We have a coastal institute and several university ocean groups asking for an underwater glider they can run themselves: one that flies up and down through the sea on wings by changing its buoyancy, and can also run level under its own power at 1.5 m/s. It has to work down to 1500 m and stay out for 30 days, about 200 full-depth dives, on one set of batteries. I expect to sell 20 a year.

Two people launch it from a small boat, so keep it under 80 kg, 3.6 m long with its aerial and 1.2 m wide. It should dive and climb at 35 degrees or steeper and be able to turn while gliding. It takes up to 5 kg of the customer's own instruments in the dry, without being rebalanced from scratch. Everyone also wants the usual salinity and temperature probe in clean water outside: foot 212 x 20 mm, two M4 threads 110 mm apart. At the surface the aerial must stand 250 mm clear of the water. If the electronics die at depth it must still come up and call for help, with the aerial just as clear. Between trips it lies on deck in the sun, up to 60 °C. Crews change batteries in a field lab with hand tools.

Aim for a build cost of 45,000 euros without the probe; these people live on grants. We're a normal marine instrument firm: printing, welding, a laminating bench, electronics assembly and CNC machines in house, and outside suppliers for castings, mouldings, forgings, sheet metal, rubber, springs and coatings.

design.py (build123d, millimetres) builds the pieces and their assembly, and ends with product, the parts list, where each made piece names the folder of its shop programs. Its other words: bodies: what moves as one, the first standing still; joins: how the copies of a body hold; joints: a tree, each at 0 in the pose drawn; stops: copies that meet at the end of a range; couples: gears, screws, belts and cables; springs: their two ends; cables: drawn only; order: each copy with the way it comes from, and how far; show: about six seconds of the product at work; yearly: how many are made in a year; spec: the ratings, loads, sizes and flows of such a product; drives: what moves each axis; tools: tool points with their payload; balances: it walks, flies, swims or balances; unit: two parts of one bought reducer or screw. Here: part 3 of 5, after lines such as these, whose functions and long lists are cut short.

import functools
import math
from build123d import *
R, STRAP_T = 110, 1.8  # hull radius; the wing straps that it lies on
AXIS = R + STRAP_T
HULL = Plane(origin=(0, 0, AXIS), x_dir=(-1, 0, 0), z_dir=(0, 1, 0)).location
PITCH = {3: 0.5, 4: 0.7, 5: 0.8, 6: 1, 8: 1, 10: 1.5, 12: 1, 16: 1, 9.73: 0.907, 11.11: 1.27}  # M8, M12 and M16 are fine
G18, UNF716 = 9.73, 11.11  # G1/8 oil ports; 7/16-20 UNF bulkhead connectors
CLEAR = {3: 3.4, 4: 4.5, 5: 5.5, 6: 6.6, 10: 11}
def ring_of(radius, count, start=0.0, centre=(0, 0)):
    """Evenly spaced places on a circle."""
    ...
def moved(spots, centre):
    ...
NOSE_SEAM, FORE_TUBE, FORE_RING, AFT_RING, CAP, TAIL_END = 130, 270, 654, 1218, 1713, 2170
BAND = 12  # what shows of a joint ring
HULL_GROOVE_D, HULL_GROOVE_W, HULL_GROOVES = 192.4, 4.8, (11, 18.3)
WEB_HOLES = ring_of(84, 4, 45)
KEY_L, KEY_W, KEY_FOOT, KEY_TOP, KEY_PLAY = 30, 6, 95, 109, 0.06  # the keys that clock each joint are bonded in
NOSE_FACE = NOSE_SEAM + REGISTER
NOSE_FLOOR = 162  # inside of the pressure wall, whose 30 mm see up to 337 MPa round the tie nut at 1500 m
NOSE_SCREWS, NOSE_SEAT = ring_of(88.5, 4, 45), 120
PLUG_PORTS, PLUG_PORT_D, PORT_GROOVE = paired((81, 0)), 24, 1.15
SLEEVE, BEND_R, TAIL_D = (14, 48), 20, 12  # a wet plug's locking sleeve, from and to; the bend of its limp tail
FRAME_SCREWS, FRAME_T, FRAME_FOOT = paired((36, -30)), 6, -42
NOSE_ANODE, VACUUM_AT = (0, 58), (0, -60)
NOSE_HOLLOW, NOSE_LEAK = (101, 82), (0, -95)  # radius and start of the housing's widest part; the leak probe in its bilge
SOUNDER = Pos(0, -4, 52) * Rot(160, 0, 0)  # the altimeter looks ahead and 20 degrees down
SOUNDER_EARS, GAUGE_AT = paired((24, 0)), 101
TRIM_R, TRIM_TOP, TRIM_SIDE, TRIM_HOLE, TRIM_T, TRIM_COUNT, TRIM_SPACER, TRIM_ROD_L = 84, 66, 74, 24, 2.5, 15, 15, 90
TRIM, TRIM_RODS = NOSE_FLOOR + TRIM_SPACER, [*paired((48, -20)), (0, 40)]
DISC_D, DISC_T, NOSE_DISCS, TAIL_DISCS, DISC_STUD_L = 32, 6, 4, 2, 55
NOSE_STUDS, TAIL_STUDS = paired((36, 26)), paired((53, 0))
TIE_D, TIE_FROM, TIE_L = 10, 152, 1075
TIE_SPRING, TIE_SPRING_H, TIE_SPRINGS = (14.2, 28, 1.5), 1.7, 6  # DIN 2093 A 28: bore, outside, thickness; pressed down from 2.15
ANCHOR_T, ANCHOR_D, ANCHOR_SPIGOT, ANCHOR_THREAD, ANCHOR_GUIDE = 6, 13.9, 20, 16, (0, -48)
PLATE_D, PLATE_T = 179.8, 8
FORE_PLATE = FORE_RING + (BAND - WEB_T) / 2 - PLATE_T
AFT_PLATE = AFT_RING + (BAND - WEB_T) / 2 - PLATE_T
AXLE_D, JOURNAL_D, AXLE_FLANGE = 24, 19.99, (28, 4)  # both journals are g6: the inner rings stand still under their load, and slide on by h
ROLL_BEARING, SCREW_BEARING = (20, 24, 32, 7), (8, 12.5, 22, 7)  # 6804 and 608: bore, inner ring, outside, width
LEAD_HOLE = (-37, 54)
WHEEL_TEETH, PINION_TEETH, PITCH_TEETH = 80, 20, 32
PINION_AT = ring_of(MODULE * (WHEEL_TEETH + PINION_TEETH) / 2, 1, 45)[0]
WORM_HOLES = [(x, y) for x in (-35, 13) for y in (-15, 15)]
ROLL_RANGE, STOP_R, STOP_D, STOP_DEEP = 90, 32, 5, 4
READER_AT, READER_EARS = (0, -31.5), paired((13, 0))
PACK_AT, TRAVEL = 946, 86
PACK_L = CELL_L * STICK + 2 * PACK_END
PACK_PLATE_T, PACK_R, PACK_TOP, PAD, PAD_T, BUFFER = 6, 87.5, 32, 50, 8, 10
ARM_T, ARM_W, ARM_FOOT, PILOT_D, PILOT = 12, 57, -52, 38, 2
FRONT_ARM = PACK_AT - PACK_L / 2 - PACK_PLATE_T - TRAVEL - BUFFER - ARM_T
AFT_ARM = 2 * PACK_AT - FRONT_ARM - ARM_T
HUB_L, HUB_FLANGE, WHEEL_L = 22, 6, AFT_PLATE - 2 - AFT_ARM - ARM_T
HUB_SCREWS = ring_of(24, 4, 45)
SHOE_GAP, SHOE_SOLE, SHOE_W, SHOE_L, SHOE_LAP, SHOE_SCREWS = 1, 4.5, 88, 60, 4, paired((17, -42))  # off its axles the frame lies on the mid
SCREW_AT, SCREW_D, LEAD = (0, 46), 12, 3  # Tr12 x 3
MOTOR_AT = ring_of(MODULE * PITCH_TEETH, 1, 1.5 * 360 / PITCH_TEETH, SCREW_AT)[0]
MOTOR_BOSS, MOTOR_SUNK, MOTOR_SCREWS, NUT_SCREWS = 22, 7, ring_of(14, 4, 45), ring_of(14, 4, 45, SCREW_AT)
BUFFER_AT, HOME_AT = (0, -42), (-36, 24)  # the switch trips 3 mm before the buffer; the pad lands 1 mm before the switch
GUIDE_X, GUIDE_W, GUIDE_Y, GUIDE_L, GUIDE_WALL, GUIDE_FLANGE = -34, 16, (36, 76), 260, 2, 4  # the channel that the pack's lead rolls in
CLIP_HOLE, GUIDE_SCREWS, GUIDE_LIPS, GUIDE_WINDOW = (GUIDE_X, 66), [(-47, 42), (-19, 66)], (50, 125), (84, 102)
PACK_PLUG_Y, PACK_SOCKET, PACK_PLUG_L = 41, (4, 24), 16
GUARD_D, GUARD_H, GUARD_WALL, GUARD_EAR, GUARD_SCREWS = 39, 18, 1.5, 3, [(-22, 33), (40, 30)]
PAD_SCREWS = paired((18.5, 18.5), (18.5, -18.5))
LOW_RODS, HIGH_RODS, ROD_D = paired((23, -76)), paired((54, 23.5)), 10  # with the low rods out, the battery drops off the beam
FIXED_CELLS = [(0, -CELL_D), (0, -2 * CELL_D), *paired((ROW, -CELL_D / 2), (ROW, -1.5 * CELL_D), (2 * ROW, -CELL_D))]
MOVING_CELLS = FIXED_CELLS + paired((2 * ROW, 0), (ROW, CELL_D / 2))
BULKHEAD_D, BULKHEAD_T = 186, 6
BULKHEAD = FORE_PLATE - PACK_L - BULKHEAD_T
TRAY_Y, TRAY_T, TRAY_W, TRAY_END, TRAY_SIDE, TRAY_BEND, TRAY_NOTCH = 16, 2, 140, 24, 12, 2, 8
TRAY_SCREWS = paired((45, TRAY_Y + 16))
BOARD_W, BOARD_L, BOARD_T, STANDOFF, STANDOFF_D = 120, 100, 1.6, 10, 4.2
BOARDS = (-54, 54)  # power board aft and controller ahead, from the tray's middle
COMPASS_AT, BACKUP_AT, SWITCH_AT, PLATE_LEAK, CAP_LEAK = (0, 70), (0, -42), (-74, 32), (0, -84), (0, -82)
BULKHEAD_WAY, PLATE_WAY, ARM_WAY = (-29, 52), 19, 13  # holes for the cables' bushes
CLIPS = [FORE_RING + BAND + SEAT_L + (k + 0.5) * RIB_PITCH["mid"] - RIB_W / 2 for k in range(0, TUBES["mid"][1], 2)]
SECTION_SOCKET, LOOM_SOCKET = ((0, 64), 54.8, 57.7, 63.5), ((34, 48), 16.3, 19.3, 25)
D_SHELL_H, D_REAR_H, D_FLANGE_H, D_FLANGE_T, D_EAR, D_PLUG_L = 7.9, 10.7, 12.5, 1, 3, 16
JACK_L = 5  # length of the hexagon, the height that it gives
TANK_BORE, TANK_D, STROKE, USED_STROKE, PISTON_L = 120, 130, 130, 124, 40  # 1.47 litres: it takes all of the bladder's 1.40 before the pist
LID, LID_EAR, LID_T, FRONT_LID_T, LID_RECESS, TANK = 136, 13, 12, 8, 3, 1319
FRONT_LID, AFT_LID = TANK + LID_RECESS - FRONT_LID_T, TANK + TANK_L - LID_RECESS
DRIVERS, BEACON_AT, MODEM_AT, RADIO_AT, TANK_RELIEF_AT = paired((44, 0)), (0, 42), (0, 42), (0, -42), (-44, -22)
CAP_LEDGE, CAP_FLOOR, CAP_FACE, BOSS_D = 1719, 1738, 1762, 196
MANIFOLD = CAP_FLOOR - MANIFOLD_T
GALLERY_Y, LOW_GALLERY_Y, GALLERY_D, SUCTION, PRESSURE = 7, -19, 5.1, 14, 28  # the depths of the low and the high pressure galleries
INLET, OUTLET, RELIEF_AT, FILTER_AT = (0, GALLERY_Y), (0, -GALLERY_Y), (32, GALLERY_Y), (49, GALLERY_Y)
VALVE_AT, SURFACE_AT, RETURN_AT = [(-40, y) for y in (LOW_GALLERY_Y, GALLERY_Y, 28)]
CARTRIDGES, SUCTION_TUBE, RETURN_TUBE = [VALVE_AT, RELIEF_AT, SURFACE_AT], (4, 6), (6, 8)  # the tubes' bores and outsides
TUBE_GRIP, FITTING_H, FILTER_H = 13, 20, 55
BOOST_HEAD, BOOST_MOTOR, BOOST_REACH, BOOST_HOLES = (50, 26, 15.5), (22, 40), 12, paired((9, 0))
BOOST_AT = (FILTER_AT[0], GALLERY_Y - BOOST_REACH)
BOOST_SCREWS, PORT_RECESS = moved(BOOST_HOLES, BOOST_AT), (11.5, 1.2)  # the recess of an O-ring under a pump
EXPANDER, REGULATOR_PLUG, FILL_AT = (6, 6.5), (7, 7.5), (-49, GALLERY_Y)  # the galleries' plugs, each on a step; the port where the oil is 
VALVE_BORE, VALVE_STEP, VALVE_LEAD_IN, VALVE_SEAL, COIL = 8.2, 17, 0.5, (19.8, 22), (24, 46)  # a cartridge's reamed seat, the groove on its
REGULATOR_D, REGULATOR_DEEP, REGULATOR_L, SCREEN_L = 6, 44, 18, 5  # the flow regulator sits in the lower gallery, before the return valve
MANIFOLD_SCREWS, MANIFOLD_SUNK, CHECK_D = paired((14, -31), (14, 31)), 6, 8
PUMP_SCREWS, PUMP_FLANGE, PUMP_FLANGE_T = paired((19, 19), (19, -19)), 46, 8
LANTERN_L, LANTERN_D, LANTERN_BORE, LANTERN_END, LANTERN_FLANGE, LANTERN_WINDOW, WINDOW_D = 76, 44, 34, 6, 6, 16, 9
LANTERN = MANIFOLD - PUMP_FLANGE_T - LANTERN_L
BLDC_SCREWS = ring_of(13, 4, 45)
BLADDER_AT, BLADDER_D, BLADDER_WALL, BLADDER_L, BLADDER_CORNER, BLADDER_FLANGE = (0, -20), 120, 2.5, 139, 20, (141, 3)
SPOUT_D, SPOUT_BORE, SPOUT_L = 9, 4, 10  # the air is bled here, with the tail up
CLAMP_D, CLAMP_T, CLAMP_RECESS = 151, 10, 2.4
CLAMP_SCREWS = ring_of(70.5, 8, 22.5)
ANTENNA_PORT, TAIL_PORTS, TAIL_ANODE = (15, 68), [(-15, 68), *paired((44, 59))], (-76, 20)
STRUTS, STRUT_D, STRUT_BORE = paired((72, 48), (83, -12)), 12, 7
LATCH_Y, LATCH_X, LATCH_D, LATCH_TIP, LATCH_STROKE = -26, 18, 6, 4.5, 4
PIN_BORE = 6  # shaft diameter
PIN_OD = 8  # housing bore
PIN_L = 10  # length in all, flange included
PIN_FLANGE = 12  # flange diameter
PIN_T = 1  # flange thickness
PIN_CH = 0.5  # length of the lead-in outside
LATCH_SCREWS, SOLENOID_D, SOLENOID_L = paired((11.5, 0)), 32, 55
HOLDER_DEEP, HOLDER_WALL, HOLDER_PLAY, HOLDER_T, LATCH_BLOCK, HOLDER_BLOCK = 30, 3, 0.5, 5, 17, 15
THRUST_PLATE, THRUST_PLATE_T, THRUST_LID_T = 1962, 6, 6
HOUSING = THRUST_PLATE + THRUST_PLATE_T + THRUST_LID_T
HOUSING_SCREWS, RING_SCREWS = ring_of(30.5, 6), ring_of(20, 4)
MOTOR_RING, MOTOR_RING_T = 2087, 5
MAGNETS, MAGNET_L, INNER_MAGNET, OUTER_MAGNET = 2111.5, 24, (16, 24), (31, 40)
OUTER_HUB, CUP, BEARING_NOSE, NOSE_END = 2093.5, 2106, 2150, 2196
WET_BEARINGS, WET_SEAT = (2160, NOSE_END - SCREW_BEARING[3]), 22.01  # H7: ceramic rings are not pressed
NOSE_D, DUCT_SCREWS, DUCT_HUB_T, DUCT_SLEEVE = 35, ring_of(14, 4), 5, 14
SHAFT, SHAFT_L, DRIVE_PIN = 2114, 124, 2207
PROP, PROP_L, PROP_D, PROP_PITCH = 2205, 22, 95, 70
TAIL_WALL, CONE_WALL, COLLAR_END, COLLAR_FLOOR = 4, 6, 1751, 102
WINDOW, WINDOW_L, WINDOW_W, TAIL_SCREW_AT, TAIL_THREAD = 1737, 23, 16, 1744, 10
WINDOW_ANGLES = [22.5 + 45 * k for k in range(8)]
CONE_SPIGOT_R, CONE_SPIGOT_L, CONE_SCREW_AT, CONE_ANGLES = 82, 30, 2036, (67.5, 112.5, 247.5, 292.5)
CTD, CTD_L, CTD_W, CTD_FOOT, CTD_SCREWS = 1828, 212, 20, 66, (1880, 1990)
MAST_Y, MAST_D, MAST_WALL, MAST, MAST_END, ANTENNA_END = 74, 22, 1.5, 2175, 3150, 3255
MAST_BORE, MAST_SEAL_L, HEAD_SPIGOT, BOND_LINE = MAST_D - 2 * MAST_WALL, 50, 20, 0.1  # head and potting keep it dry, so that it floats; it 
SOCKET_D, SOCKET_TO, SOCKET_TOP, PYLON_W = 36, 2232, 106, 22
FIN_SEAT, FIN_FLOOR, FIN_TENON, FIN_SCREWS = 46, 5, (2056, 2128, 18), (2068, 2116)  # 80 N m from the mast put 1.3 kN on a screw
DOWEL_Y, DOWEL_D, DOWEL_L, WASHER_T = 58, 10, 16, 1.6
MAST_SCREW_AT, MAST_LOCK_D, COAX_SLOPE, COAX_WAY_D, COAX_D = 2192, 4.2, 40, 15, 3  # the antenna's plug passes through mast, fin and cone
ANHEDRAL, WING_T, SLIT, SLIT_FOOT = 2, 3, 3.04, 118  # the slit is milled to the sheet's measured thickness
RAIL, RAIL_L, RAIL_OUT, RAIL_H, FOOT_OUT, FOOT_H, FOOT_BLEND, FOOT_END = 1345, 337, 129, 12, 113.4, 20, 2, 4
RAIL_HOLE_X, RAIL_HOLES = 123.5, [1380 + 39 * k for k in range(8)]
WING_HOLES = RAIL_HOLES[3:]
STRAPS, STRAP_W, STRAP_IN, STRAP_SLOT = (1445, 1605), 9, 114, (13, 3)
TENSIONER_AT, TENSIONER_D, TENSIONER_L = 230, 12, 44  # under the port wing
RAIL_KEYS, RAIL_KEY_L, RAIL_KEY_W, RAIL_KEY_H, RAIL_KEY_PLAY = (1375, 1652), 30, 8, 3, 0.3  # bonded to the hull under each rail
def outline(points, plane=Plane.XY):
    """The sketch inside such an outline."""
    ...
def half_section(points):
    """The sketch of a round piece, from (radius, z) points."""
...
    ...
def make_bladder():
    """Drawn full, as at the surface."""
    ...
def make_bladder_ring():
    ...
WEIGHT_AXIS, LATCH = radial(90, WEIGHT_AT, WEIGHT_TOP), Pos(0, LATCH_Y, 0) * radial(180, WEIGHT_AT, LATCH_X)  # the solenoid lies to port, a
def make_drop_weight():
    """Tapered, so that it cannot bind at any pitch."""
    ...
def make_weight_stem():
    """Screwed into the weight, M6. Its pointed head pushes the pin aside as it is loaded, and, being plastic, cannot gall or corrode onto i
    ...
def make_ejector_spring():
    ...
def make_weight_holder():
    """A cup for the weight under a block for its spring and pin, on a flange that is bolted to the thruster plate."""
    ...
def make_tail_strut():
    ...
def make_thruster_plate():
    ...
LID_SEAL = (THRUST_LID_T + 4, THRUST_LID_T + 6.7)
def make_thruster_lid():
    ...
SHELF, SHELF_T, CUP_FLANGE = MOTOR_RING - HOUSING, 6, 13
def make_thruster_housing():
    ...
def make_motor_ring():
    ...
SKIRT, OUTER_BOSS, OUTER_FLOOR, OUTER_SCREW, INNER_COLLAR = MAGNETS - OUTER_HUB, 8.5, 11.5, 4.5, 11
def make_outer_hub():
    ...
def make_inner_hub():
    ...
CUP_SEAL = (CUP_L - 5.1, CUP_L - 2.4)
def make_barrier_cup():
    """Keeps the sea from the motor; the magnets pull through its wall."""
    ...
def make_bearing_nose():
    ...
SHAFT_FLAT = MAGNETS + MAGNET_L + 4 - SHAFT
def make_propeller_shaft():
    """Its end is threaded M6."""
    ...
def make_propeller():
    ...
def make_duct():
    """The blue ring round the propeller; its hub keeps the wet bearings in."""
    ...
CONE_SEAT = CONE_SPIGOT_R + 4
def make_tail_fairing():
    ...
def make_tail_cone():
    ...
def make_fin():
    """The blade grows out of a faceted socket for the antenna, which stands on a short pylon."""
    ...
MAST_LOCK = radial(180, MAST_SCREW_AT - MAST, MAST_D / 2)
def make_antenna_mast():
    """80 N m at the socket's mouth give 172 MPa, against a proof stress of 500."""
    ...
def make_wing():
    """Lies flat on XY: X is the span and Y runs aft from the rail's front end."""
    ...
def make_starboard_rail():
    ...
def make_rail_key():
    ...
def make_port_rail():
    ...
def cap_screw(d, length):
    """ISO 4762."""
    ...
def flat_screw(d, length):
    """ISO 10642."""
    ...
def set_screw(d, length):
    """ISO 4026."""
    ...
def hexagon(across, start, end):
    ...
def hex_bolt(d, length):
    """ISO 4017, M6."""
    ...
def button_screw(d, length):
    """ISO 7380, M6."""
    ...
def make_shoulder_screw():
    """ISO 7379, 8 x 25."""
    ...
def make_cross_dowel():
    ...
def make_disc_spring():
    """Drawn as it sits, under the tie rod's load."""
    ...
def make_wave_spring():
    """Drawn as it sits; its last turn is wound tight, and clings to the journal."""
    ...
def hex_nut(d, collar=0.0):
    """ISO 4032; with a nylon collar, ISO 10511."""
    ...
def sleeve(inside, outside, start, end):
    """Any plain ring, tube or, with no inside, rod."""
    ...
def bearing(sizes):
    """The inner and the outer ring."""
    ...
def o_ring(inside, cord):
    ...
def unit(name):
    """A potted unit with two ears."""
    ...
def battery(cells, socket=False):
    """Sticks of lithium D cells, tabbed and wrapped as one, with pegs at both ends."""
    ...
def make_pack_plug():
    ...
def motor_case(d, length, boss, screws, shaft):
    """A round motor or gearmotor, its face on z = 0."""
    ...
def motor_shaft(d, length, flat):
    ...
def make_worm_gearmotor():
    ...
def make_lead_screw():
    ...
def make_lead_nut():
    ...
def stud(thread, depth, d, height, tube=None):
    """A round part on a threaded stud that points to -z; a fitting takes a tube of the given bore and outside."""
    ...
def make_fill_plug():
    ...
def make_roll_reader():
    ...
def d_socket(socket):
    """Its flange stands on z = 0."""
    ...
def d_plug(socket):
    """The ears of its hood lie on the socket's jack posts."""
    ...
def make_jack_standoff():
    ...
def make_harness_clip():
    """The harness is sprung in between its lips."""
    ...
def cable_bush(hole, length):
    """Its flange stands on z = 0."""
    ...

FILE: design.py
def port_fitting(depth, *steps):
    """A 7/16-20 UNF stud under a hexagon with a face groove for its O-ring; the steps above it are (diameter, z of the top), from the hexagon's foot at z = 0."""
    with BuildPart() as fitting:
        hexagon(19, 0, 8)
        bore(ORIGIN, 16.6, 0, PORT_GROOVE)
        post(ORIGIN, 12.5, 0, PORT_GROOVE)
        post(ORIGIN, UNF716, -depth, 0)
        for d, height in steps:
            post(ORIGIN, d, 8, height)
    return fitting.part


def make_wet_socket():
    return port_fitting(12, (16, 22))


def make_locking_sleeve():
    start, end = SLEEVE
    with BuildPart() as ring:
        revolve(half_section([(8, start), (11, start, "c", 0.5), (11, end, "r", 1.5), (TAIL_D / 2 + 0.2, end), (TAIL_D / 2 + 0.2, end - 3), (8, end - 3)]), Axis.Z)
        bore(ring_of(11.5, 16), 2.4, start + 14, end)  # flutes
    return ring.part


def wet_plug(bent):
    """A straight plug; in the nose its limp tail is bent inward, whichever way the socket's key has come to stand."""
    with BuildPart() as plug:
        post(ORIGIN, 15.6, 22, SLEEVE[1] - 3)
        post(ORIGIN, TAIL_D, 22, SLEEVE[1] + (0 if bent else 1))
        if bent:
            with BuildSketch(Plane.XY.offset(SLEEVE[1])):
                Circle(TAIL_D / 2)
            revolve(axis=Axis((-BEND_R, 0, SLEEVE[1]), (0, -1, 0)), revolution_arc=90)
    return plug.part


COAX_PLUG_END = 40


def make_coax_plug():
    with BuildPart() as plug:
        revolve(half_section([(6, 10), (7, 10), (7, 28, "c", 1), (4, 28), (3, COAX_PLUG_END), (0, COAX_PLUG_END), (0, 20), (6, 20)]), Axis.Z)
    return plug.part


def make_port_screen():
    """Keeps the sea from pressing an empty bladder into the oil way."""
    with BuildPart() as screen:
        post(ORIGIN, 8, -SCREEN_L, 0)
        bore(ORIGIN + ring_of(2, 6), 1.2, -SCREEN_L, 0)
    return screen.part


def make_altimeter():
    with BuildPart() as sounder:
        post(ORIGIN, 38, 0, 22)
        fillet(sounder.edges().sort_by(Axis.Z)[-1], 3)
        with BuildSketch():
            SlotOverall(58, 10)
        extrude(amount=3)
        bore(SOUNDER_EARS, CLEAR[4], 0, 3)
    return sounder.part


def make_release_solenoid():
    with BuildPart() as coil:
        post(ORIGIN, SOLENOID_D, 0, SOLENOID_L)
        chamfer(coil.edges().sort_by(Axis.Z)[-1], 1)
        bore(LATCH_SCREWS, 3, 0, 7)
        bore(ORIGIN, LATCH_D + 0.1, 0, 12 + LATCH_STROKE)
    return coil.part


def make_pin_bush():
    with BuildPart() as bush:
        with Locations((0, 0, PIN_T - PIN_L)):
            Cylinder(PIN_OD / 2, PIN_L, align=(Align.CENTER, Align.CENTER, Align.MIN))
        chamfer(bush.edges().filter_by(GeomType.CIRCLE).sort_by(Axis.Z)[0], PIN_CH, PIN_CH * math.tan(math.radians(30)), reference=bush.faces().filter_by(GeomType.CYLINDER)[0])
        Cylinder(PIN_FLANGE / 2, PIN_T, align=(Align.CENTER, Align.CENTER, Align.MIN))
        Cylinder(PIN_BORE / 2, 3 * PIN_L, mode=Mode.SUBTRACT)
        rims = bush.edges().filter_by(GeomType.CIRCLE)
        chamfer(rims.group_by(Axis.Z)[-1].sort_by(SortBy.RADIUS)[0], 0.3 * PIN_T)
        fillet(rims.group_by(Axis.Z)[-1].sort_by(SortBy.RADIUS)[-1], 0.2 * PIN_T)
    return bush.part


def make_ctd():
    with BuildPart() as ctd:
        block((-CTD_W / 2, CTD_W / 2), (CTD_FOOT, 96), (0, CTD_L))
        front = outline([(90, -6), (146, 6, "r", 5), (146, 34, "r", 4), (90, 34)], Plane.YZ)
        back = outline([(90, CTD_L - 24), (142, CTD_L - 24, "r", 4), (142, CTD_L, "r", 5), (90, CTD_L)], Plane.YZ)
        for upright in (front, back):
            with BuildPart(mode=Mode.PRIVATE) as pillar:
                extrude(upright, amount=CTD_W / 2, both=True)
                fillet([edge for face in pillar.faces().filter_by(Axis.X) for edge in face.edges() if edge.center().Y > 91], 2)
            add(pillar.part)
        with Locations(Pos(0, 122, 0) * radial(0, 20)):
            bore(ORIGIN, 4, -CTD_W, CTD_W)  # port of its pressure cell
        with Locations(*[radial(90, z - CTD) for z in CTD_SCREWS]):
            bore(ORIGIN, 4, CTD_FOOT, CTD_FOOT + 8)
    return ctd.part

def make_pump():
    """Its ports lie on z = 0; the shaft end points to +z."""
    with BuildPart() as pump:
        with BuildSketch():
            RectangleRounded(PUMP_FLANGE, PUMP_FLANGE, 4)
        extrude(amount=PUMP_FLANGE_T)
        post(ORIGIN, LANTERN_BORE - 0.06, 0, PUMP_FLANGE_T + 3)
        post(ORIGIN, 30, 0, 45)
        bore(PUMP_SCREWS, CLEAR[4], 0, PUMP_FLANGE_T)
        bore([INLET, OUTLET], 4.1, 0, 14)
        bore(ORIGIN, 22, 14, 20)
        bore(ORIGIN, 6.1, 38, 45)
    return pump.part


def make_boost_pump():
    """Its inlet lies on z = 0, between its screws; its motor stands on one end of the head, and its outlet is in the other."""
    (length, width, high), (d, motor_l) = BOOST_HEAD, BOOST_MOTOR
    with BuildPart() as pump:
        with BuildSketch():
            SlotOverall(length, width, rotation=90)
        extrude(amount=high)
        post([(0, -BOOST_REACH)], d, high, high + motor_l)
        bore(BOOST_HOLES, CLEAR[3], 0, high)
        bore(ORIGIN, 6.5, 0, 4)
        block((-4, 4), (-BOOST_REACH, BOOST_REACH + 4), (2, high - 8), Mode.SUBTRACT)  # the gears are left out
        bore([(0, BOOST_REACH)], G18, high - 8, high)  # G1/8
    return pump.part


COUPLING, COUPLING_L, COUPLING_SCREWS = LANTERN + 9, 28, (7, 21)


def make_coupling():
    with BuildPart() as coupling:
        revolve(half_section([(3, 0), (9, 0), *groove(9, 8.6, 10, 18), (9, COUPLING_L), (3, COUPLING_L)]), Axis.Z)
        with Locations(*[radial(90, z) for z in COUPLING_SCREWS]):
            bore(ORIGIN, 3, 0, 10)
    return coupling.part


def cartridge(d, height):
    """A screw-in valve, M12 x 1, with an O-ring on its nose and one under its collar."""
    nose, (start, end) = VALVE_BORE / 2 - 0.03, VALVE_SEAL
    with BuildPart() as valve:
        revolve(half_section([(0, 4.5 - PRESSURE), (nose, 4.5 - PRESSURE, "c", 0.3), *groove(nose, 2.95, -end, -start), (nose, -8), (6, -8),
                              (6, PORT_GROOVE), (7.9, PORT_GROOVE), (7.9, 0), (8.75, 0), (8.75, 3), (0, 3)]), Axis.Z)
        hexagon(13, 3, 9)
        post(ORIGIN, d, 9, height)
    return valve.part


def make_strap():
    """Lies round the hull and through both rails; a screw draws its end through a stack of disc springs."""
    def loop(radius, reach):
        corner, half = math.hypot(reach, FOOT_H / 2), math.degrees(math.atan2(FOOT_H / 2, reach))
        leaves = half + math.degrees(math.acos(radius / corner))
        on = lambda r, angle: ring_of(r, 1, angle)[0]
        right, left = -ANHEDRAL, 180 + ANHEDRAL
        return outline([(*on(radius, right - leaves), "arc", radius), on(corner, right - half), on(corner, right + half), on(radius, right + leaves),
                        (*on(radius, left - leaves), "arc", radius), on(corner, left - half), on(corner, left + half), on(radius, left + leaves)])
    with BuildPart() as strap:
        extrude(loop(R + STRAP_T, STRAP_IN + STRAP_T), amount=STRAP_W / 2, both=True)
        with Locations(radial(TENSIONER_AT, 0, R)):
            block((-STRAP_W / 2 - 1, STRAP_W / 2 + 1), (-10, 10), (0.5, STRAP_T + TENSIONER_D / 2))
        with Locations(radial(TENSIONER_AT, 0, R + STRAP_T + TENSIONER_D / 2) * Rot(90, 0, 0)):
            post(ORIGIN, TENSIONER_D, -TENSIONER_L / 2, TENSIONER_L / 2 - 6)
            post(ORIGIN, 8, 0, TENSIONER_L / 2)  # the screw's head
        extrude(loop(R, STRAP_IN), amount=STRAP_W, both=True, mode=Mode.SUBTRACT)
    return strap.part


def make_antenna_head():
    with BuildPart() as head:
        revolve(half_section([(0, -HEAD_SPIGOT), (MAST_BORE / 2 - BOND_LINE, -HEAD_SPIGOT), (MAST_BORE / 2 - BOND_LINE, 0), (MAST_D / 2, 0), (MAST_D / 2, ANTENNA_END - MAST_END, "r", 6), (0, ANTENNA_END - MAST_END)]), Axis.Z)
    return head.part


# ---------------------------------------------------------------- assembly

def at(station, x=0.0, y=0.0, turn=0.0):
    """A place in the hull, with Z aft."""
    return HULL * Pos(x, y, station) * Rot(0, 0, turn)


def ahead(station, x=0.0, y=0.0, turn=0.0):
    """A place in the hull, with Z forward."""
    return at(station, x, y, turn) * Rot(180, 0, 0)


def each(place, station, spots, part):
    return [place(station, x, y) * part for x, y in spots]


MID_TUBE, AFT_TUBE = FORE_RING + BAND, AFT_RING + BAND
SHOULDERS = [(FORE_TUBE, 1, 90), (FORE_RING, -1, 90), (MID_TUBE, 1, 270), (AFT_RING, -1, 270), (AFT_TUBE, 1, 270), (CAP, -1, 270)]  # station, way of the spigot, key
PACK_FRONT, PACK_BACK = PACK_AT - PACK_L / 2, PACK_AT + PACK_L / 2
MOTOR_FACE, GEARS, TRAY_AT = FRONT_ARM + ARM_T - MOTOR_SUNK, FRONT_ARM + 1, FORE_PLATE - PACK_L / 2
PINION = AFT_PLATE + PLATE_T - 1.5
CHASSIS, CHASSIS_L, STRUT_ROD_L = AFT_PLATE - 10, 530, 225
TIE_SEAT, SPOUT = AFT_PLATE + PLATE_T + AXLE_FLANGE[1], CAP_FACE + BLADDER_L
TRIM_END, PLUG_AT = TRIM + TRIM_COUNT * TRIM_T, PACK_FRONT + PACK_SOCKET[1]
DISC_STACKS = [(ahead, NOSE_FACE, -1, NOSE_STUDS, NOSE_DISCS), (at, THRUST_PLATE + THRUST_PLATE_T, 1, TAIL_STUDS, TAIL_DISCS)]
PUMP_MOTOR_L, THRUST_MOTOR_L, PITCH_MOTOR_L = 91, 95, 110.5
D_SEATS, LID_FACE = [(BULKHEAD, LOOM_SOCKET), (AFT_PLATE, SECTION_SOCKET)], AFT_LID + LID_T
BOOST_TOP = LID_FACE + BOOST_HEAD[2]

if __name__ == "__main__":
    m3x6, m3x10, m3x12 = cap_screw(3, 6), cap_screw(3, 10), cap_screw(3, 12)
    m4x8, m4x10, m4x14, m4x16, m4x20, m4x25 = (cap_screw(4, length) for length in (8, 10, 14, 16, 20, 25))
    m5x12, m5x16, m5x40 = (cap_screw(5, length) for length in (12, 16, 40))
    grub, sunk_m4, nut_m5, nut_m6 = set_screw(4, 5), flat_screw(4, 12), hex_nut(5), hex_nut(6)
    (roll_inner, roll_outer), (small_inner, small_outer) = bearing(ROLL_BEARING), bearing(SCREW_BEARING)
    hull_seal, insert_m4, large_washer, leak = o_ring(192, 3.5), sleeve(4, 5, -6, 0), sleeve(6.4, 18, 0, WASHER_T), unit("leak")
    key, pad, rod, gear, wing, anode = make_seam_key(), make_slide_pad(), make_pack_rod(), make_pitch_gear(), make_wing(), stud(5, 10, 15, 20)
    wet_socket, locking_sleeve, buffer, trim = make_wet_socket(), make_locking_sleeve(), stud(4, 10, 15, BUFFER), make_trim_weight()
    disc, disc_spring, clip, rail_key = make_trim_disc(), make_disc_spring(), make_harness_clip(), make_rail_key()
    shoe, jack_post, pump_seal, return_fitting = make_frame_shoe(), make_jack_standoff(), o_ring(8.5, 1.5), stud(G18, 7, 15, FITTING_H, RETURN_TUBE)

    nose_ports = [ahead(NOSE_FACE, x, y, 0 if x > 0 else 180) for x, y in PLUG_PORTS]
    tail_ports = [at(CAP_FACE, x, y) for x, y in TAIL_PORTS]
    antenna_port, vacuum_port, thruster_port = at(CAP_FACE, *ANTENNA_PORT), ahead(NOSE_FACE, *VACUUM_AT), ahead(HOUSING - THRUST_LID_T)
    latch, sounder, gauge, mast_lock = HULL * LATCH, HULL * SOUNDER, HULL * GAUGE, at(MAST, 0, MAST_Y) * MAST_LOCK
    section_socket, loom_socket = ahead(AFT_PLATE, *SECTION_SOCKET[0]), ahead(BULKHEAD, *LOOM_SOCKET[0])
    tray = at(TRAY_AT, 0, TRAY_Y) * Rot(-90, 0, 0)
    screw_gear, motor_gear, pinion = ahead(GEARS, *SCREW_AT, 180), ahead(GEARS, *MOTOR_AT, 180 / PITCH_TEETH), ahead(PINION, *PINION_AT)
    arm_faces, shoes = [(at, FRONT_ARM + ARM_T), (ahead, AFT_ARM)], [at(FRONT_ARM), ahead(AFT_ARM + ARM_T, turn=180)]
    rails = [at(RAIL, turn=-ANHEDRAL), at(RAIL, turn=ANHEDRAL)]
    wet_bearings = [at(z) for z in WET_BEARINGS]
    roll_bearings = [at(FRONT_ARM - HUB_L), ahead(AFT_ARM + ARM_T + WHEEL_L)]
    screw_bearings = [ahead(FRONT_ARM + ARM_T, *SCREW_AT), at(AFT_ARM, *SCREW_AT)]

    assembly = Compound(children=[
        at(CAP) * make_aft_cap(),  # Aft cap-1
        at(AFT_TUBE, turn=180) * make_aft_tube(),  # Aft tube-1
        at(AFT_RING) * make_aft_ring(),  # Aft ring-1
        at(MID_TUBE, turn=180) * make_mid_tube(),  # Mid tube-1
        at(FORE_RING) * make_fore_ring(),  # Fore ring-1
        at(FORE_TUBE) * make_fore_tube(),  # Fore tube-1
        at(NOSE_SEAM) * make_nose_housing(),  # Nose housing-1
        *[at(z + way * (start + HULL_GROOVE_W / 2)) * hull_seal for z, way, _ in SHOULDERS for start in HULL_GROOVES],  # Hull O-ring
        *[HULL * radial(angle, z + way * KEY_W / 2, KEY_FOOT) * key for z, way, angle in SHOULDERS],  # Seam key
        ahead(TIE_FROM) * sleeve(0, TIE_D, -TIE_L, 0),  # Tie rod-1
        at(NOSE_FACE) * make_tie_nut(),  # Tie nut-1
        at(NOSE_FACE + sum(TIE_GROOVE) / 2) * o_ring(16, 2.5),  # Tie nut O-ring-1
        *[(ahead(TIE_SEAT + (k + 1) * TIE_SPRING_H) if k % 2 else at(TIE_SEAT + k * TIE_SPRING_H)) * disc_spring for k in range(TIE_SPRINGS)],  # Disc spring
        at(TIE_SEAT + TIE_SPRINGS * TIE_SPRING_H) * make_tie_anchor(),  # Tie anchor-1
        at(AFT_PLATE + PLATE_T, *ANCHOR_GUIDE) * make_shoulder_screw(),  # Anchor screw-1
        *each(ahead, NOSE_FLOOR - 10, TRIM_RODS, sleeve(0, 6, -TRIM_ROD_L, 0)),  # Trim rod
        *each(at, NOSE_FLOOR, TRIM_RODS, sleeve(6.4, 12, 0, TRIM_SPACER)),  # Trim spacer
        *[at(TRIM + k * TRIM_T) * trim for k in range(TRIM_COUNT)],  # Trim weight
        *each(at, TRIM_END, TRIM_RODS, nut_m6),  # Trim nut
        *each(at, NOSE_FACE + 9, NOSE_STUDS, sleeve(0, 6, -DISC_STUD_L, 0)),  # Nose stud
        *each(ahead, THRUST_PLATE - HOLDER_T, TAIL_STUDS, large_washer),  # Holder washer
        *each(ahead, THRUST_PLATE - HOLDER_T - WASHER_T, TAIL_STUDS, hex_bolt(6, DISC_STUD_L)),  # Holder bolt
        *[c for place, z, way, studs, count in DISC_STACKS for k in range(count) for c in each(place, z + way * k * DISC_T, studs, disc)],  # Trim disc
        *[c for place, z, way, studs, count in DISC_STACKS for c in each(place, z + way * count * DISC_T, studs, nut_m6)],  # Disc nut

        at(0) * make_nose_cap(),  # Nose cap-1
        *each(ahead, NOSE_SEAT, NOSE_SCREWS, m4x20),  # Nose screw
        at(0) * make_nose_frame(),  # Nose frame-1
        *each(ahead, NOSE_FACE - FRAME_T, FRAME_SCREWS, m5x16),  # Frame screw
        gauge * unit("gauge"),  # Depth gauge-1
        *[gauge * Pos(x, y, 0) * sleeve(3, 4, -6, 0) for x, y in ears("gauge")],  # Gauge insert
        *[gauge * Pos(x, y, 2) * m3x6 for x, y in ears("gauge")],  # Gauge screw
        sounder * make_altimeter(),  # Altimeter-1
        *[sounder * Pos(x, y, 0) * insert_m4 for x, y in SOUNDER_EARS],  # Altimeter insert
        *[sounder * Pos(x, y, 3) * m4x8 for x, y in SOUNDER_EARS],  # Altimeter screw
        *[place * wet_socket for place in nose_ports + tail_ports],  # Wet socket
        *[place * Pos(0, 0, PORT_GROOVE / 2) * o_ring(12.5, 1.5) for place in nose_ports + tail_ports + [antenna_port, vacuum_port, thruster_port]],  # Port O-ring
        *[place * locking_sleeve for place in nose_ports + tail_ports],  # Locking sleeve
        *[place * wet_plug(True) for place in nose_ports],  # Nose plug
        *[place * wet_plug(False) for place in tail_ports],  # Tail plug
        antenna_port * port_fitting(12, (12, 20)),  # Coax socket-1
        antenna_port * make_coax_plug(),  # Coax plug-1
        vacuum_port * port_fitting(12, (14, 14)),  # Vacuum plug-1
        *[place * anode for place in (ahead(NOSE_FACE, *NOSE_ANODE), at(CAP_FACE, *TAIL_ANODE))],  # Anode

        at(FORE_PLATE) * make_fore_plate(),  # Fore plate-1
        *each(ahead, FORE_PLATE, WEB_HOLES, m5x16),  # Plate screw
        at(FORE_PLATE) * make_front_axle(),  # Front axle-1
        ahead(FRONT_ARM - HUB_L) * make_wave_spring(),  # Wave spring-1
        at(FORE_PLATE + PLATE_T, *READER_AT) * make_roll_reader(),  # Roll reader-1
        *each(at, FORE_PLATE + PLATE_T + 2, moved(READER_EARS, READER_AT), m3x6),  # Reader screw
        at(FORE_PLATE - PACK_L) * battery(FIXED_CELLS),  # Fixed battery-1
        *each(at, FORE_PLATE - PACK_L, LOW_RODS, rod),  # Pack rod
        *each(at, FORE_PLATE + PLATE_T, LOW_RODS, flat_screw(5, 16)),  # Sunk rod screw
        at(BULKHEAD) * make_bulkhead(),  # Bulkhead-1
        *each(ahead, BULKHEAD, LOW_RODS, m5x16),  # Bulkhead screw
        tray * make_tray(),  # Tray-1
        *each(at, FORE_PLATE + PLATE_T, TRAY_SCREWS, m4x16) + each(ahead, BULKHEAD, TRAY_SCREWS, m4x16),  # Tray screw
        *each(ahead, FORE_PLATE - TRAY_T, TRAY_SCREWS, hex_nut(4, 1.8)) + each(at, FORE_PLATE - PACK_L + TRAY_T, TRAY_SCREWS, hex_nut(4, 1.8)),  # Tray nut
        *[tray * Pos(x, y, 0) * sleeve(3, STANDOFF_D, 0, STANDOFF) for x, y in TRAY_STANDOFFS],  # Standoff
        tray * Pos(0, BOARDS[0], STANDOFF) * make_power_board(),  # Power board-1
        tray * Pos(0, BOARDS[1], STANDOFF) * make_control_board(),  # Control board-1
        *[tray * Pos(x, y, STANDOFF + BOARD_T) * m3x6 for x, y in TRAY_STANDOFFS],  # Board screw
        ahead(BULKHEAD, *COMPASS_AT) * unit("compass"),  # Compass-1
        ahead(BULKHEAD, *BACKUP_AT) * unit("backup"),  # Backup battery-1
        *[place * leak for place in (at(NOSE_SEAM + NOSE_HOLLOW[1], *NOSE_LEAK), ahead(AFT_PLATE, *PLATE_LEAK), ahead(CAP_LEDGE, *CAP_LEAK))],  # Leak sensor
        ahead(BULKHEAD, *SWITCH_AT, 90) * unit("switch"),  # Main switch-1
        *each(ahead, BULKHEAD - 2, BAY_SCREWS, m3x6),  # Bay screw
        loom_socket * d_socket(LOOM_SOCKET),  # Loom socket-1
        loom_socket * d_plug(LOOM_SOCKET),  # Loom plug-1
        section_socket * d_socket(SECTION_SOCKET),  # Section socket-1
        section_socket * d_plug(SECTION_SOCKET),  # Section plug-1
        *[c for z, socket in D_SEATS for c in each(ahead, z - D_FLANGE_T, d_screws(socket), jack_post)],  # Jack post
        *[c for z, socket in D_SEATS for c in each(ahead, z - D_FLANGE_T - JACK_L - D_EAR, d_screws(socket), m3x6)],  # Lock screw
        *[at(z) * clip for z in CLIPS],  # Harness clip
        *[at(z, *spot) * cable_bush(PLATE_WAY, PLATE_T) for z, spot in ((FORE_PLATE + PLATE_T, LEAD_HOLE), (BULKHEAD + BULKHEAD_T, BULKHEAD_WAY))],  # Plate bush
        ahead(FRONT_ARM, *CLIP_HOLE) * cable_bush(ARM_WAY, ARM_T),  # Arm bush-1

        at(AFT_PLATE) * make_aft_plate(),  # Aft plate-1
        ahead(AFT_PLATE + PLATE_T) * make_aft_axle(),  # Aft axle-1
        *each(ahead, AFT_PLATE - 2, ears("leak", PLATE_LEAK), m3x6) + each(ahead, CAP_LEDGE - 2, ears("leak", CAP_LEAK), m3x6),  # Leak screw
        ahead(AFT_PLATE + PLATE_T, *PINION_AT) * make_worm_gearmotor(),  # Roll motor-1
        ahead(AFT_PLATE + PLATE_T, *PINION_AT) * motor_shaft(8, 15, 3),  # Roll motor shaft-1
        *each(ahead, AFT_PLATE, moved(WORM_HOLES, PINION_AT), sunk_m4),  # Roll motor screw
        pinion * make_roll_pinion(),  # Roll pinion-1
        at(FRONT_ARM + PILOT) * make_beam(),  # Beam-1
        at(FRONT_ARM) * make_front_arm(),  # Front arm-1
        at(AFT_ARM) * make_aft_arm(),  # Aft arm-1
        *[HULL * radial(a, z, ARM_W / 2) * m4x20 for z in (FRONT_ARM + ARM_T / 2 + 1, AFT_ARM + ARM_T / 2 - 1) for a in (0, 180)],  # Beam screw
        ahead(FRONT_ARM) * make_front_hub(),  # Front hub-1
        *each(ahead, FRONT_ARM - HUB_FLANGE, HUB_SCREWS, m4x16),  # Hub screw
        at(FRONT_ARM - HUB_L) * sleeve(40, 50, 0, 7),  # Encoder ring-1
        *[place * shoe for place in shoes],  # Frame shoe
        *[place * Pos(x, y, -SHOE_LAP) * Rot(180, 0, 0) * m4x14 for place in shoes for x, y in SHOE_SCREWS],  # Shoe screw
        at(AFT_ARM + ARM_T) * make_roll_wheel(),  # Roll wheel-1
        *each(at, AFT_ARM + ARM_T + WHEEL_L - 7, HUB_SCREWS, m4x25),  # Wheel screw
        at(AFT_PLATE + STOP_DEEP - 0.5, 0, -STOP_R) * sleeve(3, STOP_D, -20, 0),  # Stop pin-1
        *[place * roll_inner for place in roll_bearings],  # Roll bearing inner
        *[place * roll_outer for place in roll_bearings],  # Roll bearing outer

        ahead(MOTOR_FACE, *MOTOR_AT) * motor_case(36, PITCH_MOTOR_L, MOTOR_BOSS, MOTOR_SCREWS, 8),  # Pitch motor-1
        ahead(MOTOR_FACE, *MOTOR_AT, 180 / PITCH_TEETH) * motor_shaft(8, 20, 3),  # Pitch motor shaft-1
        *each(ahead, FRONT_ARM, moved(MOTOR_SCREWS, MOTOR_AT), m3x10),  # Pitch motor screw
        *[place * gear for place in (motor_gear, screw_gear)],  # Pitch gear
        *[place * radial(0, GEAR_SCREW, 8) * grub for place in (motor_gear, screw_gear, pinion)],  # Gear set screw
        at(FRONT_ARM) * make_gear_guard(),  # Gear guard-1
        *each(ahead, FRONT_ARM - GUARD_EAR, GUARD_SCREWS, m3x10),  # Guard screw
        at(FRONT_ARM + ARM_T) * make_cable_guide(),  # Cable guide-1
        *each(at, FRONT_ARM + ARM_T + GUIDE_FLANGE, GUIDE_SCREWS, m4x10),  # Guide screw
        at(FRONT_ARM + ARM_T, *SCREW_AT) * make_lead_screw(),  # Lead screw-1
        at(PACK_BACK + PACK_PLATE_T, *SCREW_AT) * make_lead_nut(),  # Lead nut-1
        *each(at, PACK_BACK + PACK_PLATE_T + 5, NUT_SCREWS, m3x10),  # Nut screw
        *[place * small_inner for place in screw_bearings],  # Screw bearing inner
        *[place * small_outer for place in screw_bearings],  # Screw bearing outer
        *[place(z, *BUFFER_AT) * buffer for place, z in arm_faces],  # Buffer
        at(FRONT_ARM + ARM_T, *HOME_AT) * sleeve(0, 8, -20, PAD_T - 1),  # Home switch-1
        at(PACK_FRONT) * battery(MOVING_CELLS, socket=True),  # Moving battery-1
        at(PLUG_AT, GUIDE_X, PACK_PLUG_Y) * make_pack_plug(),  # Pack plug-1
        at(PACK_FRONT - PACK_PLATE_T) * make_pack_front_plate(),  # Pack front plate-1
        at(PACK_BACK) * make_pack_aft_plate(),  # Pack aft plate-1
        *each(at, PACK_FRONT, LOW_RODS + HIGH_RODS, rod),  # Pack rod
        *each(ahead, PACK_FRONT - PACK_PLATE_T, LOW_RODS + HIGH_RODS, m5x16) + each(at, PACK_BACK + PACK_PLATE_T, LOW_RODS + HIGH_RODS, m5x16),  # Pack screw
        *[place * pad for place in (ahead(PACK_FRONT - PACK_PLATE_T), at(PACK_BACK + PACK_PLATE_T))],  # Slide pad
        *[c for place, way in ((ahead, -1), (at, 1)) for c in each(place, PACK_AT + way * (PACK_L / 2 + PACK_PLATE_T + PAD_T - PAD_SUNK), PAD_SCREWS, m4x8)],  # Pad screw

        *each(ahead, CHASSIS, WEB_HOLES, sleeve(0, 5, -CHASSIS_L, 0)),  # Chassis rod
        *each(at, LID_FACE, WEB_HOLES, nut_m5) + each(ahead, FRONT_LID, WEB_HOLES, nut_m5) + each(ahead, AFT_PLATE, WEB_HOLES, nut_m5),  # Chassis nut
        at(TANK) * make_tank_barrel(),  # Tank barrel-1
        at(TANK + STROKE) * make_tank_piston(),  # Tank piston-1
        at(TANK + STROKE + sum(PISTON_GROOVE) / 2) * o_ring(114, 3),  # Piston O-ring-1
        ahead(TANK + STROKE + PISTON_HOLLOW) * cap_screw(3, 5),  # Wire anchor-1
        at(FRONT_LID) * make_tank_front_lid(),  # Tank front lid-1
        at(AFT_LID) * make_tank_aft_lid(),  # Tank aft lid-1
        at(AFT_LID + LID_RECESS + LID_GROOVE[2] - 1) * o_ring(123, 2),  # Tank O-ring-1
        ahead(FRONT_LID) * unit("wire"),  # Oil level sensor-1
        *[ahead(FRONT_LID, x, y, 90) * unit("driver") for x, y in DRIVERS],  # Brushless driver
        ahead(FRONT_LID, *BEACON_AT) * unit("beacon"),  # Beacon-1
        *each(ahead, FRONT_LID - 2, FRONT_LID_SCREWS, m3x6) + each(at, LID_FACE + 2, AFT_LID_SCREWS, m3x6),  # Lid screw
        at(LID_FACE, *MODEM_AT) * unit("modem"),  # Modem-1
        at(LID_FACE, *RADIO_AT) * unit("radio"),  # Radio-1
        at(LID_FACE) * unit("triplexer"),  # Triplexer-1
        at(LID_FACE, *BOOST_AT) * make_boost_pump(),  # Boost pump-1
        *each(at, BOOST_TOP, BOOST_SCREWS, cap_screw(3, 20)),  # Boost screw
        at(BOOST_TOP, *FILTER_AT) * stud(G18, 7, 14, FITTING_H, SUCTION_TUBE),  # Tank fitting-1
        at(LID_FACE, *FILL_AT) * make_fill_plug(),  # Fill plug-1
        at(LID_FACE, *TANK_RELIEF_AT) * stud(G18, 7, 14, 22),  # Tank relief valve-1
        at(0, *FILTER_AT) * sleeve(*SUCTION_TUBE, BOOST_TOP + FITTING_H - TUBE_GRIP, MANIFOLD - FILTER_H + TUBE_GRIP),  # Suction tube-1
        ahead(MANIFOLD, *FILTER_AT) * stud(G18, 7, 16, FILTER_H, SUCTION_TUBE),  # Oil filter-1
        *[place * return_fitting for place in (at(LID_FACE, *RETURN_AT), ahead(MANIFOLD, *RETURN_AT))],  # Return fitting
        at(0, *RETURN_AT) * sleeve(*RETURN_TUBE, LID_FACE + FITTING_H - TUBE_GRIP, MANIFOLD - FITTING_H + TUBE_GRIP),  # Return tube-1
        at(MANIFOLD) * make_manifold(),  # Manifold-1
        *each(ahead, MANIFOLD + MANIFOLD_SUNK, MANIFOLD_SCREWS, m5x40),  # Manifold screw

        *[at(MANIFOLD) * mouth * sleeve(0, EXPANDER[0], -EXPANDER[1], 0) for mouth, _ in GALLERIES],  # Gallery plug
        at(MANIFOLD) * REGULATOR_MOUTH * sleeve(2, REGULATOR_D, -REGULATOR_DEEP, REGULATOR_L - REGULATOR_DEEP),  # Flow regulator-1
        at(MANIFOLD) * REGULATOR_MOUTH * sleeve(0, REGULATOR_PLUG[0], -REGULATOR_PLUG[1], 0),  # Regulator plug-1
        at(CAP_FLOOR - 0.55, *OUTLET) * o_ring(8.5, 2),  # Manifold O-ring-1
        *each(at, MANIFOLD + 0.45, [INLET, OUTLET], pump_seal) + each(at, LID_FACE - 0.45, [BOOST_AT], pump_seal),  # Pump O-ring
        at(MANIFOLD, *OUTLET) * sleeve(3, CHECK_D + 0.03, 0, SUCTION - 1),  # Check valve-1
        ahead(MANIFOLD, *VALVE_AT) * cartridge(*COIL),  # Return valve-1
        ahead(MANIFOLD, *RELIEF_AT) * cartridge(13, 30),  # Relief valve-1
        ahead(MANIFOLD, *SURFACE_AT) * cartridge(*COIL),  # Surface valve-1
        *each(at, MANIFOLD + sum(VALVE_SEAL) / 2, CARTRIDGES, o_ring(6, 1.5)),  # Valve nose O-ring
        *each(at, MANIFOLD - PORT_GROOVE / 2, CARTRIDGES, o_ring(12, 1.5)),  # Valve collar O-ring
        ahead(MANIFOLD) * make_pump(),  # Pump-1
        ahead(MANIFOLD - 45, turn=90) * motor_shaft(6, 15, 2.5),  # Pump shaft-1
        at(COUPLING) * make_coupling(),  # Coupling-1
        *[at(COUPLING) * radial(90, z, 7.5) * set_screw(3, 5) for z in COUPLING_SCREWS],  # Coupling screw
        at(LANTERN) * make_lantern(),  # Lantern-1
        *each(ahead, LANTERN + LANTERN_L - LANTERN_FLANGE, PUMP_SCREWS, m4x20),  # Pump screw
        at(LANTERN) * motor_case(40, PUMP_MOTOR_L, 19.95, BLDC_SCREWS, 6),  # Pump motor-1
        at(LANTERN, turn=90) * motor_shaft(6, 21, 2.5),  # Pump motor shaft-1
        *each(at, LANTERN + LANTERN_END, BLDC_SCREWS, m3x12),  # Pump motor screw
        at(CAP_FACE, *BLADDER_AT) * make_bladder(),  # Bladder-1
        at(CAP_FACE, *BLADDER_AT) * make_bladder_ring(),  # Bladder ring-1
        *each(at, CAP_FACE + CLAMP_T, moved(CLAMP_SCREWS, BLADDER_AT), m4x16),  # Bladder screw
        at(CAP_FACE, *OUTLET) * make_port_screen(),  # Port screen-1
        at(SPOUT + SPOUT_L, *BLADDER_AT) * stud(SPOUT_BORE + 0.4, SPOUT_L, SPOUT_D - 1, 3),  # Bleed plug-1
        at(SPOUT + SPOUT_L, *BLADDER_AT) * sleeve(SPOUT_D - 0.4, SPOUT_D + 1, -7, -1),  # Bleed clamp-1

        at(0) * make_weight_holder(),  # Weight holder-1
        HULL * WEIGHT_AXIS * make_drop_weight(),  # Drop weight-1
        HULL * WEIGHT_AXIS * make_weight_stem(),  # Weight stem-1
        latch * Pos(0, 0, -PIN_T) * make_pin_bush(),  # Pin bush-1
        HULL * WEIGHT_AXIS * make_ejector_spring(),  # Ejector spring-1
        latch * make_release_solenoid(),  # Release solenoid-1
        latch * sleeve(0, LATCH_D - 0.04, LATCH_TIP - LATCH_X, 12),  # Release pin-1
        *[latch * Pos(x, y, -LATCH_X - LATCH_BLOCK) * Rot(180, 0, 0) * cap_screw(3, 40) for x, y in LATCH_SCREWS],  # Release screw

        *each(at, CAP_FACE + STRUT_ROD_L - 9, STRUTS, sleeve(0, 6, -STRUT_ROD_L, 0)),  # Strut rod
        *each(at, CAP_FACE, STRUTS, make_tail_strut()),  # Tail strut
        at(THRUST_PLATE) * make_thruster_plate(),  # Thruster plate-1
        *each(at, THRUST_PLATE + THRUST_PLATE_T, STRUTS, hex_nut(6, 1.8)),  # Strut nut
        at(HOUSING - THRUST_LID_T) * make_thruster_lid(),  # Thruster lid-1
        at(HOUSING - THRUST_LID_T + sum(LID_SEAL) / 2) * o_ring(45, 2),  # Lid O-ring-1
        *each(ahead, THRUST_PLATE, HOUSING_SCREWS, m4x20),  # Thruster lid screw
        thruster_port * port_fitting(14, (18, 22)),  # Penetrator-1
        at(HOUSING) * make_thruster_housing(),  # Thruster housing-1
        at(MOTOR_RING) * make_motor_ring(),  # Motor ring-1
        *each(ahead, MOTOR_RING - SHELF_T, RING_SCREWS, m4x10),  # Motor ring screw
        at(MOTOR_RING) * motor_case(32, THRUST_MOTOR_L, 19.95, BLDC_SCREWS, 6),  # Thruster motor-1
        at(MOTOR_RING) * motor_shaft(6, 18, 2.5),  # Thruster motor shaft-1
        *each(at, MOTOR_RING + MOTOR_RING_T, BLDC_SCREWS, m3x10),  # Thruster motor screw
        at(OUTER_HUB) * make_outer_hub(),  # Outer hub-1
        at(MAGNETS) * sleeve(*OUTER_MAGNET, 0, MAGNET_L),  # Outer magnet-1
        at(CUP) * make_barrier_cup(),  # Barrier cup-1
        at(CUP + sum(CUP_SEAL) / 2) * o_ring(49, 2),  # Cup O-ring-1
        at(MAGNETS) * make_inner_hub(),  # Inner hub-1
        at(MAGNETS) * sleeve(*INNER_MAGNET, 0, MAGNET_L),  # Inner magnet-1
        *[place * grub for place in (at(OUTER_HUB) * radial(0, OUTER_SCREW, 7.5), at(SHAFT) * radial(0, SHAFT_FLAT, 8))],  # Hub set screw
        at(BEARING_NOSE) * make_bearing_nose(),  # Bearing nose-1
        *each(at, BEARING_NOSE + 8, HOUSING_SCREWS, m4x14),  # Bearing nose screw
        at(SHAFT) * make_propeller_shaft(),  # Propeller shaft-1
        *[place * small_inner for place in wet_bearings],  # Wet bearing inner
        *[place * small_outer for place in wet_bearings],  # Wet bearing outer
        at(NOSE_END) * make_duct(),  # Duct-1
        *each(at, NOSE_END + DUCT_HUB_T, DUCT_SCREWS, m3x12),  # Duct screw
        HULL * radial(0, DRIVE_PIN, -8) * sleeve(0, 2, 0, 16),  # Drive pin-1
        at(PROP) * make_propeller(),  # Propeller-1
        at(PROP + PROP_L) * hex_nut(6, 1.8),  # Propeller nut-1

        at(0) * make_tail_fairing(),  # Tail fairing-1
        *[HULL * radial(a, TAIL_SCREW_AT, COLLAR_FLOOR) * m5x12 for a in WINDOW_ANGLES],  # Tail screw
        at(CTD) * make_ctd(),  # CTD-1
        at(CTD, 0, 116) * sleeve(0, 18, 34, CTD_L - 24),  # CTD cell-1
        at(CTD, 0, 135) * sleeve(0, 8, 34, CTD_L - 24),  # CTD guard-1
        *[HULL * radial(270, z, 8 - CTD_FOOT) * m4x14 for z in CTD_SCREWS],  # CTD screw
        at(0) * make_tail_cone(),  # Tail cone-1
        *[HULL * radial(a, CONE_SCREW_AT, CONE_SPIGOT_R - 0.1) * insert_m4 for a in CONE_ANGLES],  # Cone insert
        *[HULL * radial(a, CONE_SCREW_AT, CONE_SEAT) * m4x10 for a in CONE_ANGLES],  # Cone screw
        at(0) * make_fin(),  # Fin-1
        *[at(0, 0, DOWEL_Y) * radial(0, z) * make_cross_dowel() for z in FIN_SCREWS],  # Cross dowel
        *[HULL * radial(270, z, FIN_FLOOR - FIN_SEAT) * large_washer for z in FIN_SCREWS],  # Fin washer
        *[HULL * radial(270, z, FIN_FLOOR + WASHER_T - FIN_SEAT) * button_screw(6, 25) for z in FIN_SCREWS],  # Fin screw
        mast_lock * Pos(0, 0, (SOCKET_D - MAST_D) / 2) * insert_m4,  # Mast insert-1
        mast_lock * Pos(0, 0, 8 - MAST_WALL) * set_screw(4, 8),  # Mast screw-1
        at(MAST, 0, MAST_Y) * make_antenna_mast(),  # Antenna mast-1
        at(MAST_END, 0, MAST_Y) * make_antenna_head(),  # Antenna head-1
        at(MAST, 0, MAST_Y) * sleeve(COAX_D, MAST_BORE - 2 * BOND_LINE, 0, MAST_SEAL_L),  # Mast seal-1

        *[at(z, turn=turn) * rail_key for turn in (-ANHEDRAL, 180 + ANHEDRAL) for z in RAIL_KEYS],  # Rail key
        rails[0] * make_starboard_rail(),  # Starboard rail-1
        rails[1] * make_port_rail(),  # Port rail-1
        *[rail * Rot(0, 0, turn) * Pos(0, WING_T / 2, 0) * Rot(90, 0, 0) * wing for rail, turn in zip(rails, (0, 180))],  # Wing
        *[rail * Pos(side * RAIL_HOLE_X, 0, 0) * radial(90, z - RAIL, RAIL_H / 2) * sunk_m4 for rail, side in zip(rails, (1, -1)) for z in WING_HOLES],  # Wing screw
        *[at(z) * make_strap() for z in STRAPS],  # Strap
    ])


# ---------------------------------------------------------------- product

def n(name, last, first=1):
    """The names of a piece's copies."""
    return [f"{name}-{k}" for k in range(first, last + 1)]


def one(*names):
    return [f"{name}-1" for name in names]


def spot(x, y, station):
    """A place in the hull, in the product's frame."""
    return [round(-x, 3), round(station, 3), round(AXIS + y, 3)]


def outward(angle):
    return [round(-math.cos(math.radians(angle)), 5), 0, round(math.sin(math.radians(angle)), 5)]


FORE, AFT, UP, DOWN, STARBOARD, PORT = [0, -1, 0], [0, 1, 0], outward(90), outward(270), outward(0), outward(180)


def put(copies, way=None, travel=40, **more):
    copies = [copies + "-1" if copies[0] != "@" and not copies[-1].isdigit() else copies] if isinstance(copies, str) else copies
    return {"put": copies, **({"from": way, "travel": travel} if way else {}), **more}


def sealed(copies):
    """O-rings are stretched into their grooves."""
    return put(copies, in_place="opened")


def group(name, way, travel, *steps, **more):
    """Built aside, then put in as one."""
    return [{"group": name, "steps": [s for step in steps for s in (step if isinstance(step, list) else [step])]}, put("@" + name, way, travel, **more)]


def made(name, material, finish, **more):
    return {name: {"folder": name.lower().replace(" ", "_"), "material": material, "finish": finish, **more}}


def bought(name, sold_as, material, finish, grams, *threads):
    return {name: {"bought": sold_as, "material": material, "finish": finish, "grams": grams, **({"threads": list(threads)} if threads else {})}}


def standard(size, *names, material="stainless steel 316", finish="stainless steel"):
    return {name: {"bought": size, "material": material, "finish": finish} for name in names}


def male(d, start, end):
    return {"male": True, "d": d, "pitch": PITCH[d], "from": [0, 0, start], "to": [0, 0, end]}


def female(d, start, end):
    return {"male": False, "d": d, "pitch": PITCH[d], "from": list(start), "to": list(end)}


def face_threads(d, spots, depth):
    return [female(d, (x, y, 0), (x, y, -depth)) for x, y in spots]


ALUMINIUM, HULL_ALLOY, STAINLESS, ACETAL = "aluminium 6061-T6", "aluminium 7075-T6", "stainless steel 316", "acetal (POM)"
YELLOW, BLACK, CLEAR_ANODISED = "#e4e41c paint", "black anodised aluminium", "aluminium"
WET_PLUG = "straight wet-mate plug on a limp lead, 600 bar, with locking sleeve"
RELEASE = "oil-filled pull solenoid 24 V 2 A for 2 seconds, 4 mm stroke, 40 N, with return spring"
ROLL_MOTOR = "self-locking worm gear motor, 24 V 0.6 A, 10 rpm, 3.5 N m"
PITCH_MOTOR = "planetary gear motor with encoder, 24 V 1.2 A, 110 rpm, 1.5 N m"
PUMP_MOTOR = "brushless motor 40 x 91, 24 V 150 W for 5 minutes in 30, 3100 rpm, 0.45 N m, Hall sensors"
THRUST_MOTOR = "brushless planetary gear motor 32 mm, 24 V 100 W, 5:1, 2600 rpm, 0.36 N m, Hall sensors"
PUMP = "axial piston pump 0.1 mL a turn, 300 bar"
LEAD_SCREW = "lead screw Tr12 x 3 with bronze flange nut, ends machined"
MAGNET_PAIR = "magnet rings of a coupling, 8 poles on steel backs, sheathed, slip torque 0.55 N m"
CTD_UNIT = "glider CTD probe, 2000 m, 9 to 30 V 0.2 W"
NBR = {"material": "rubber NBR", "finish": "black rubber"}
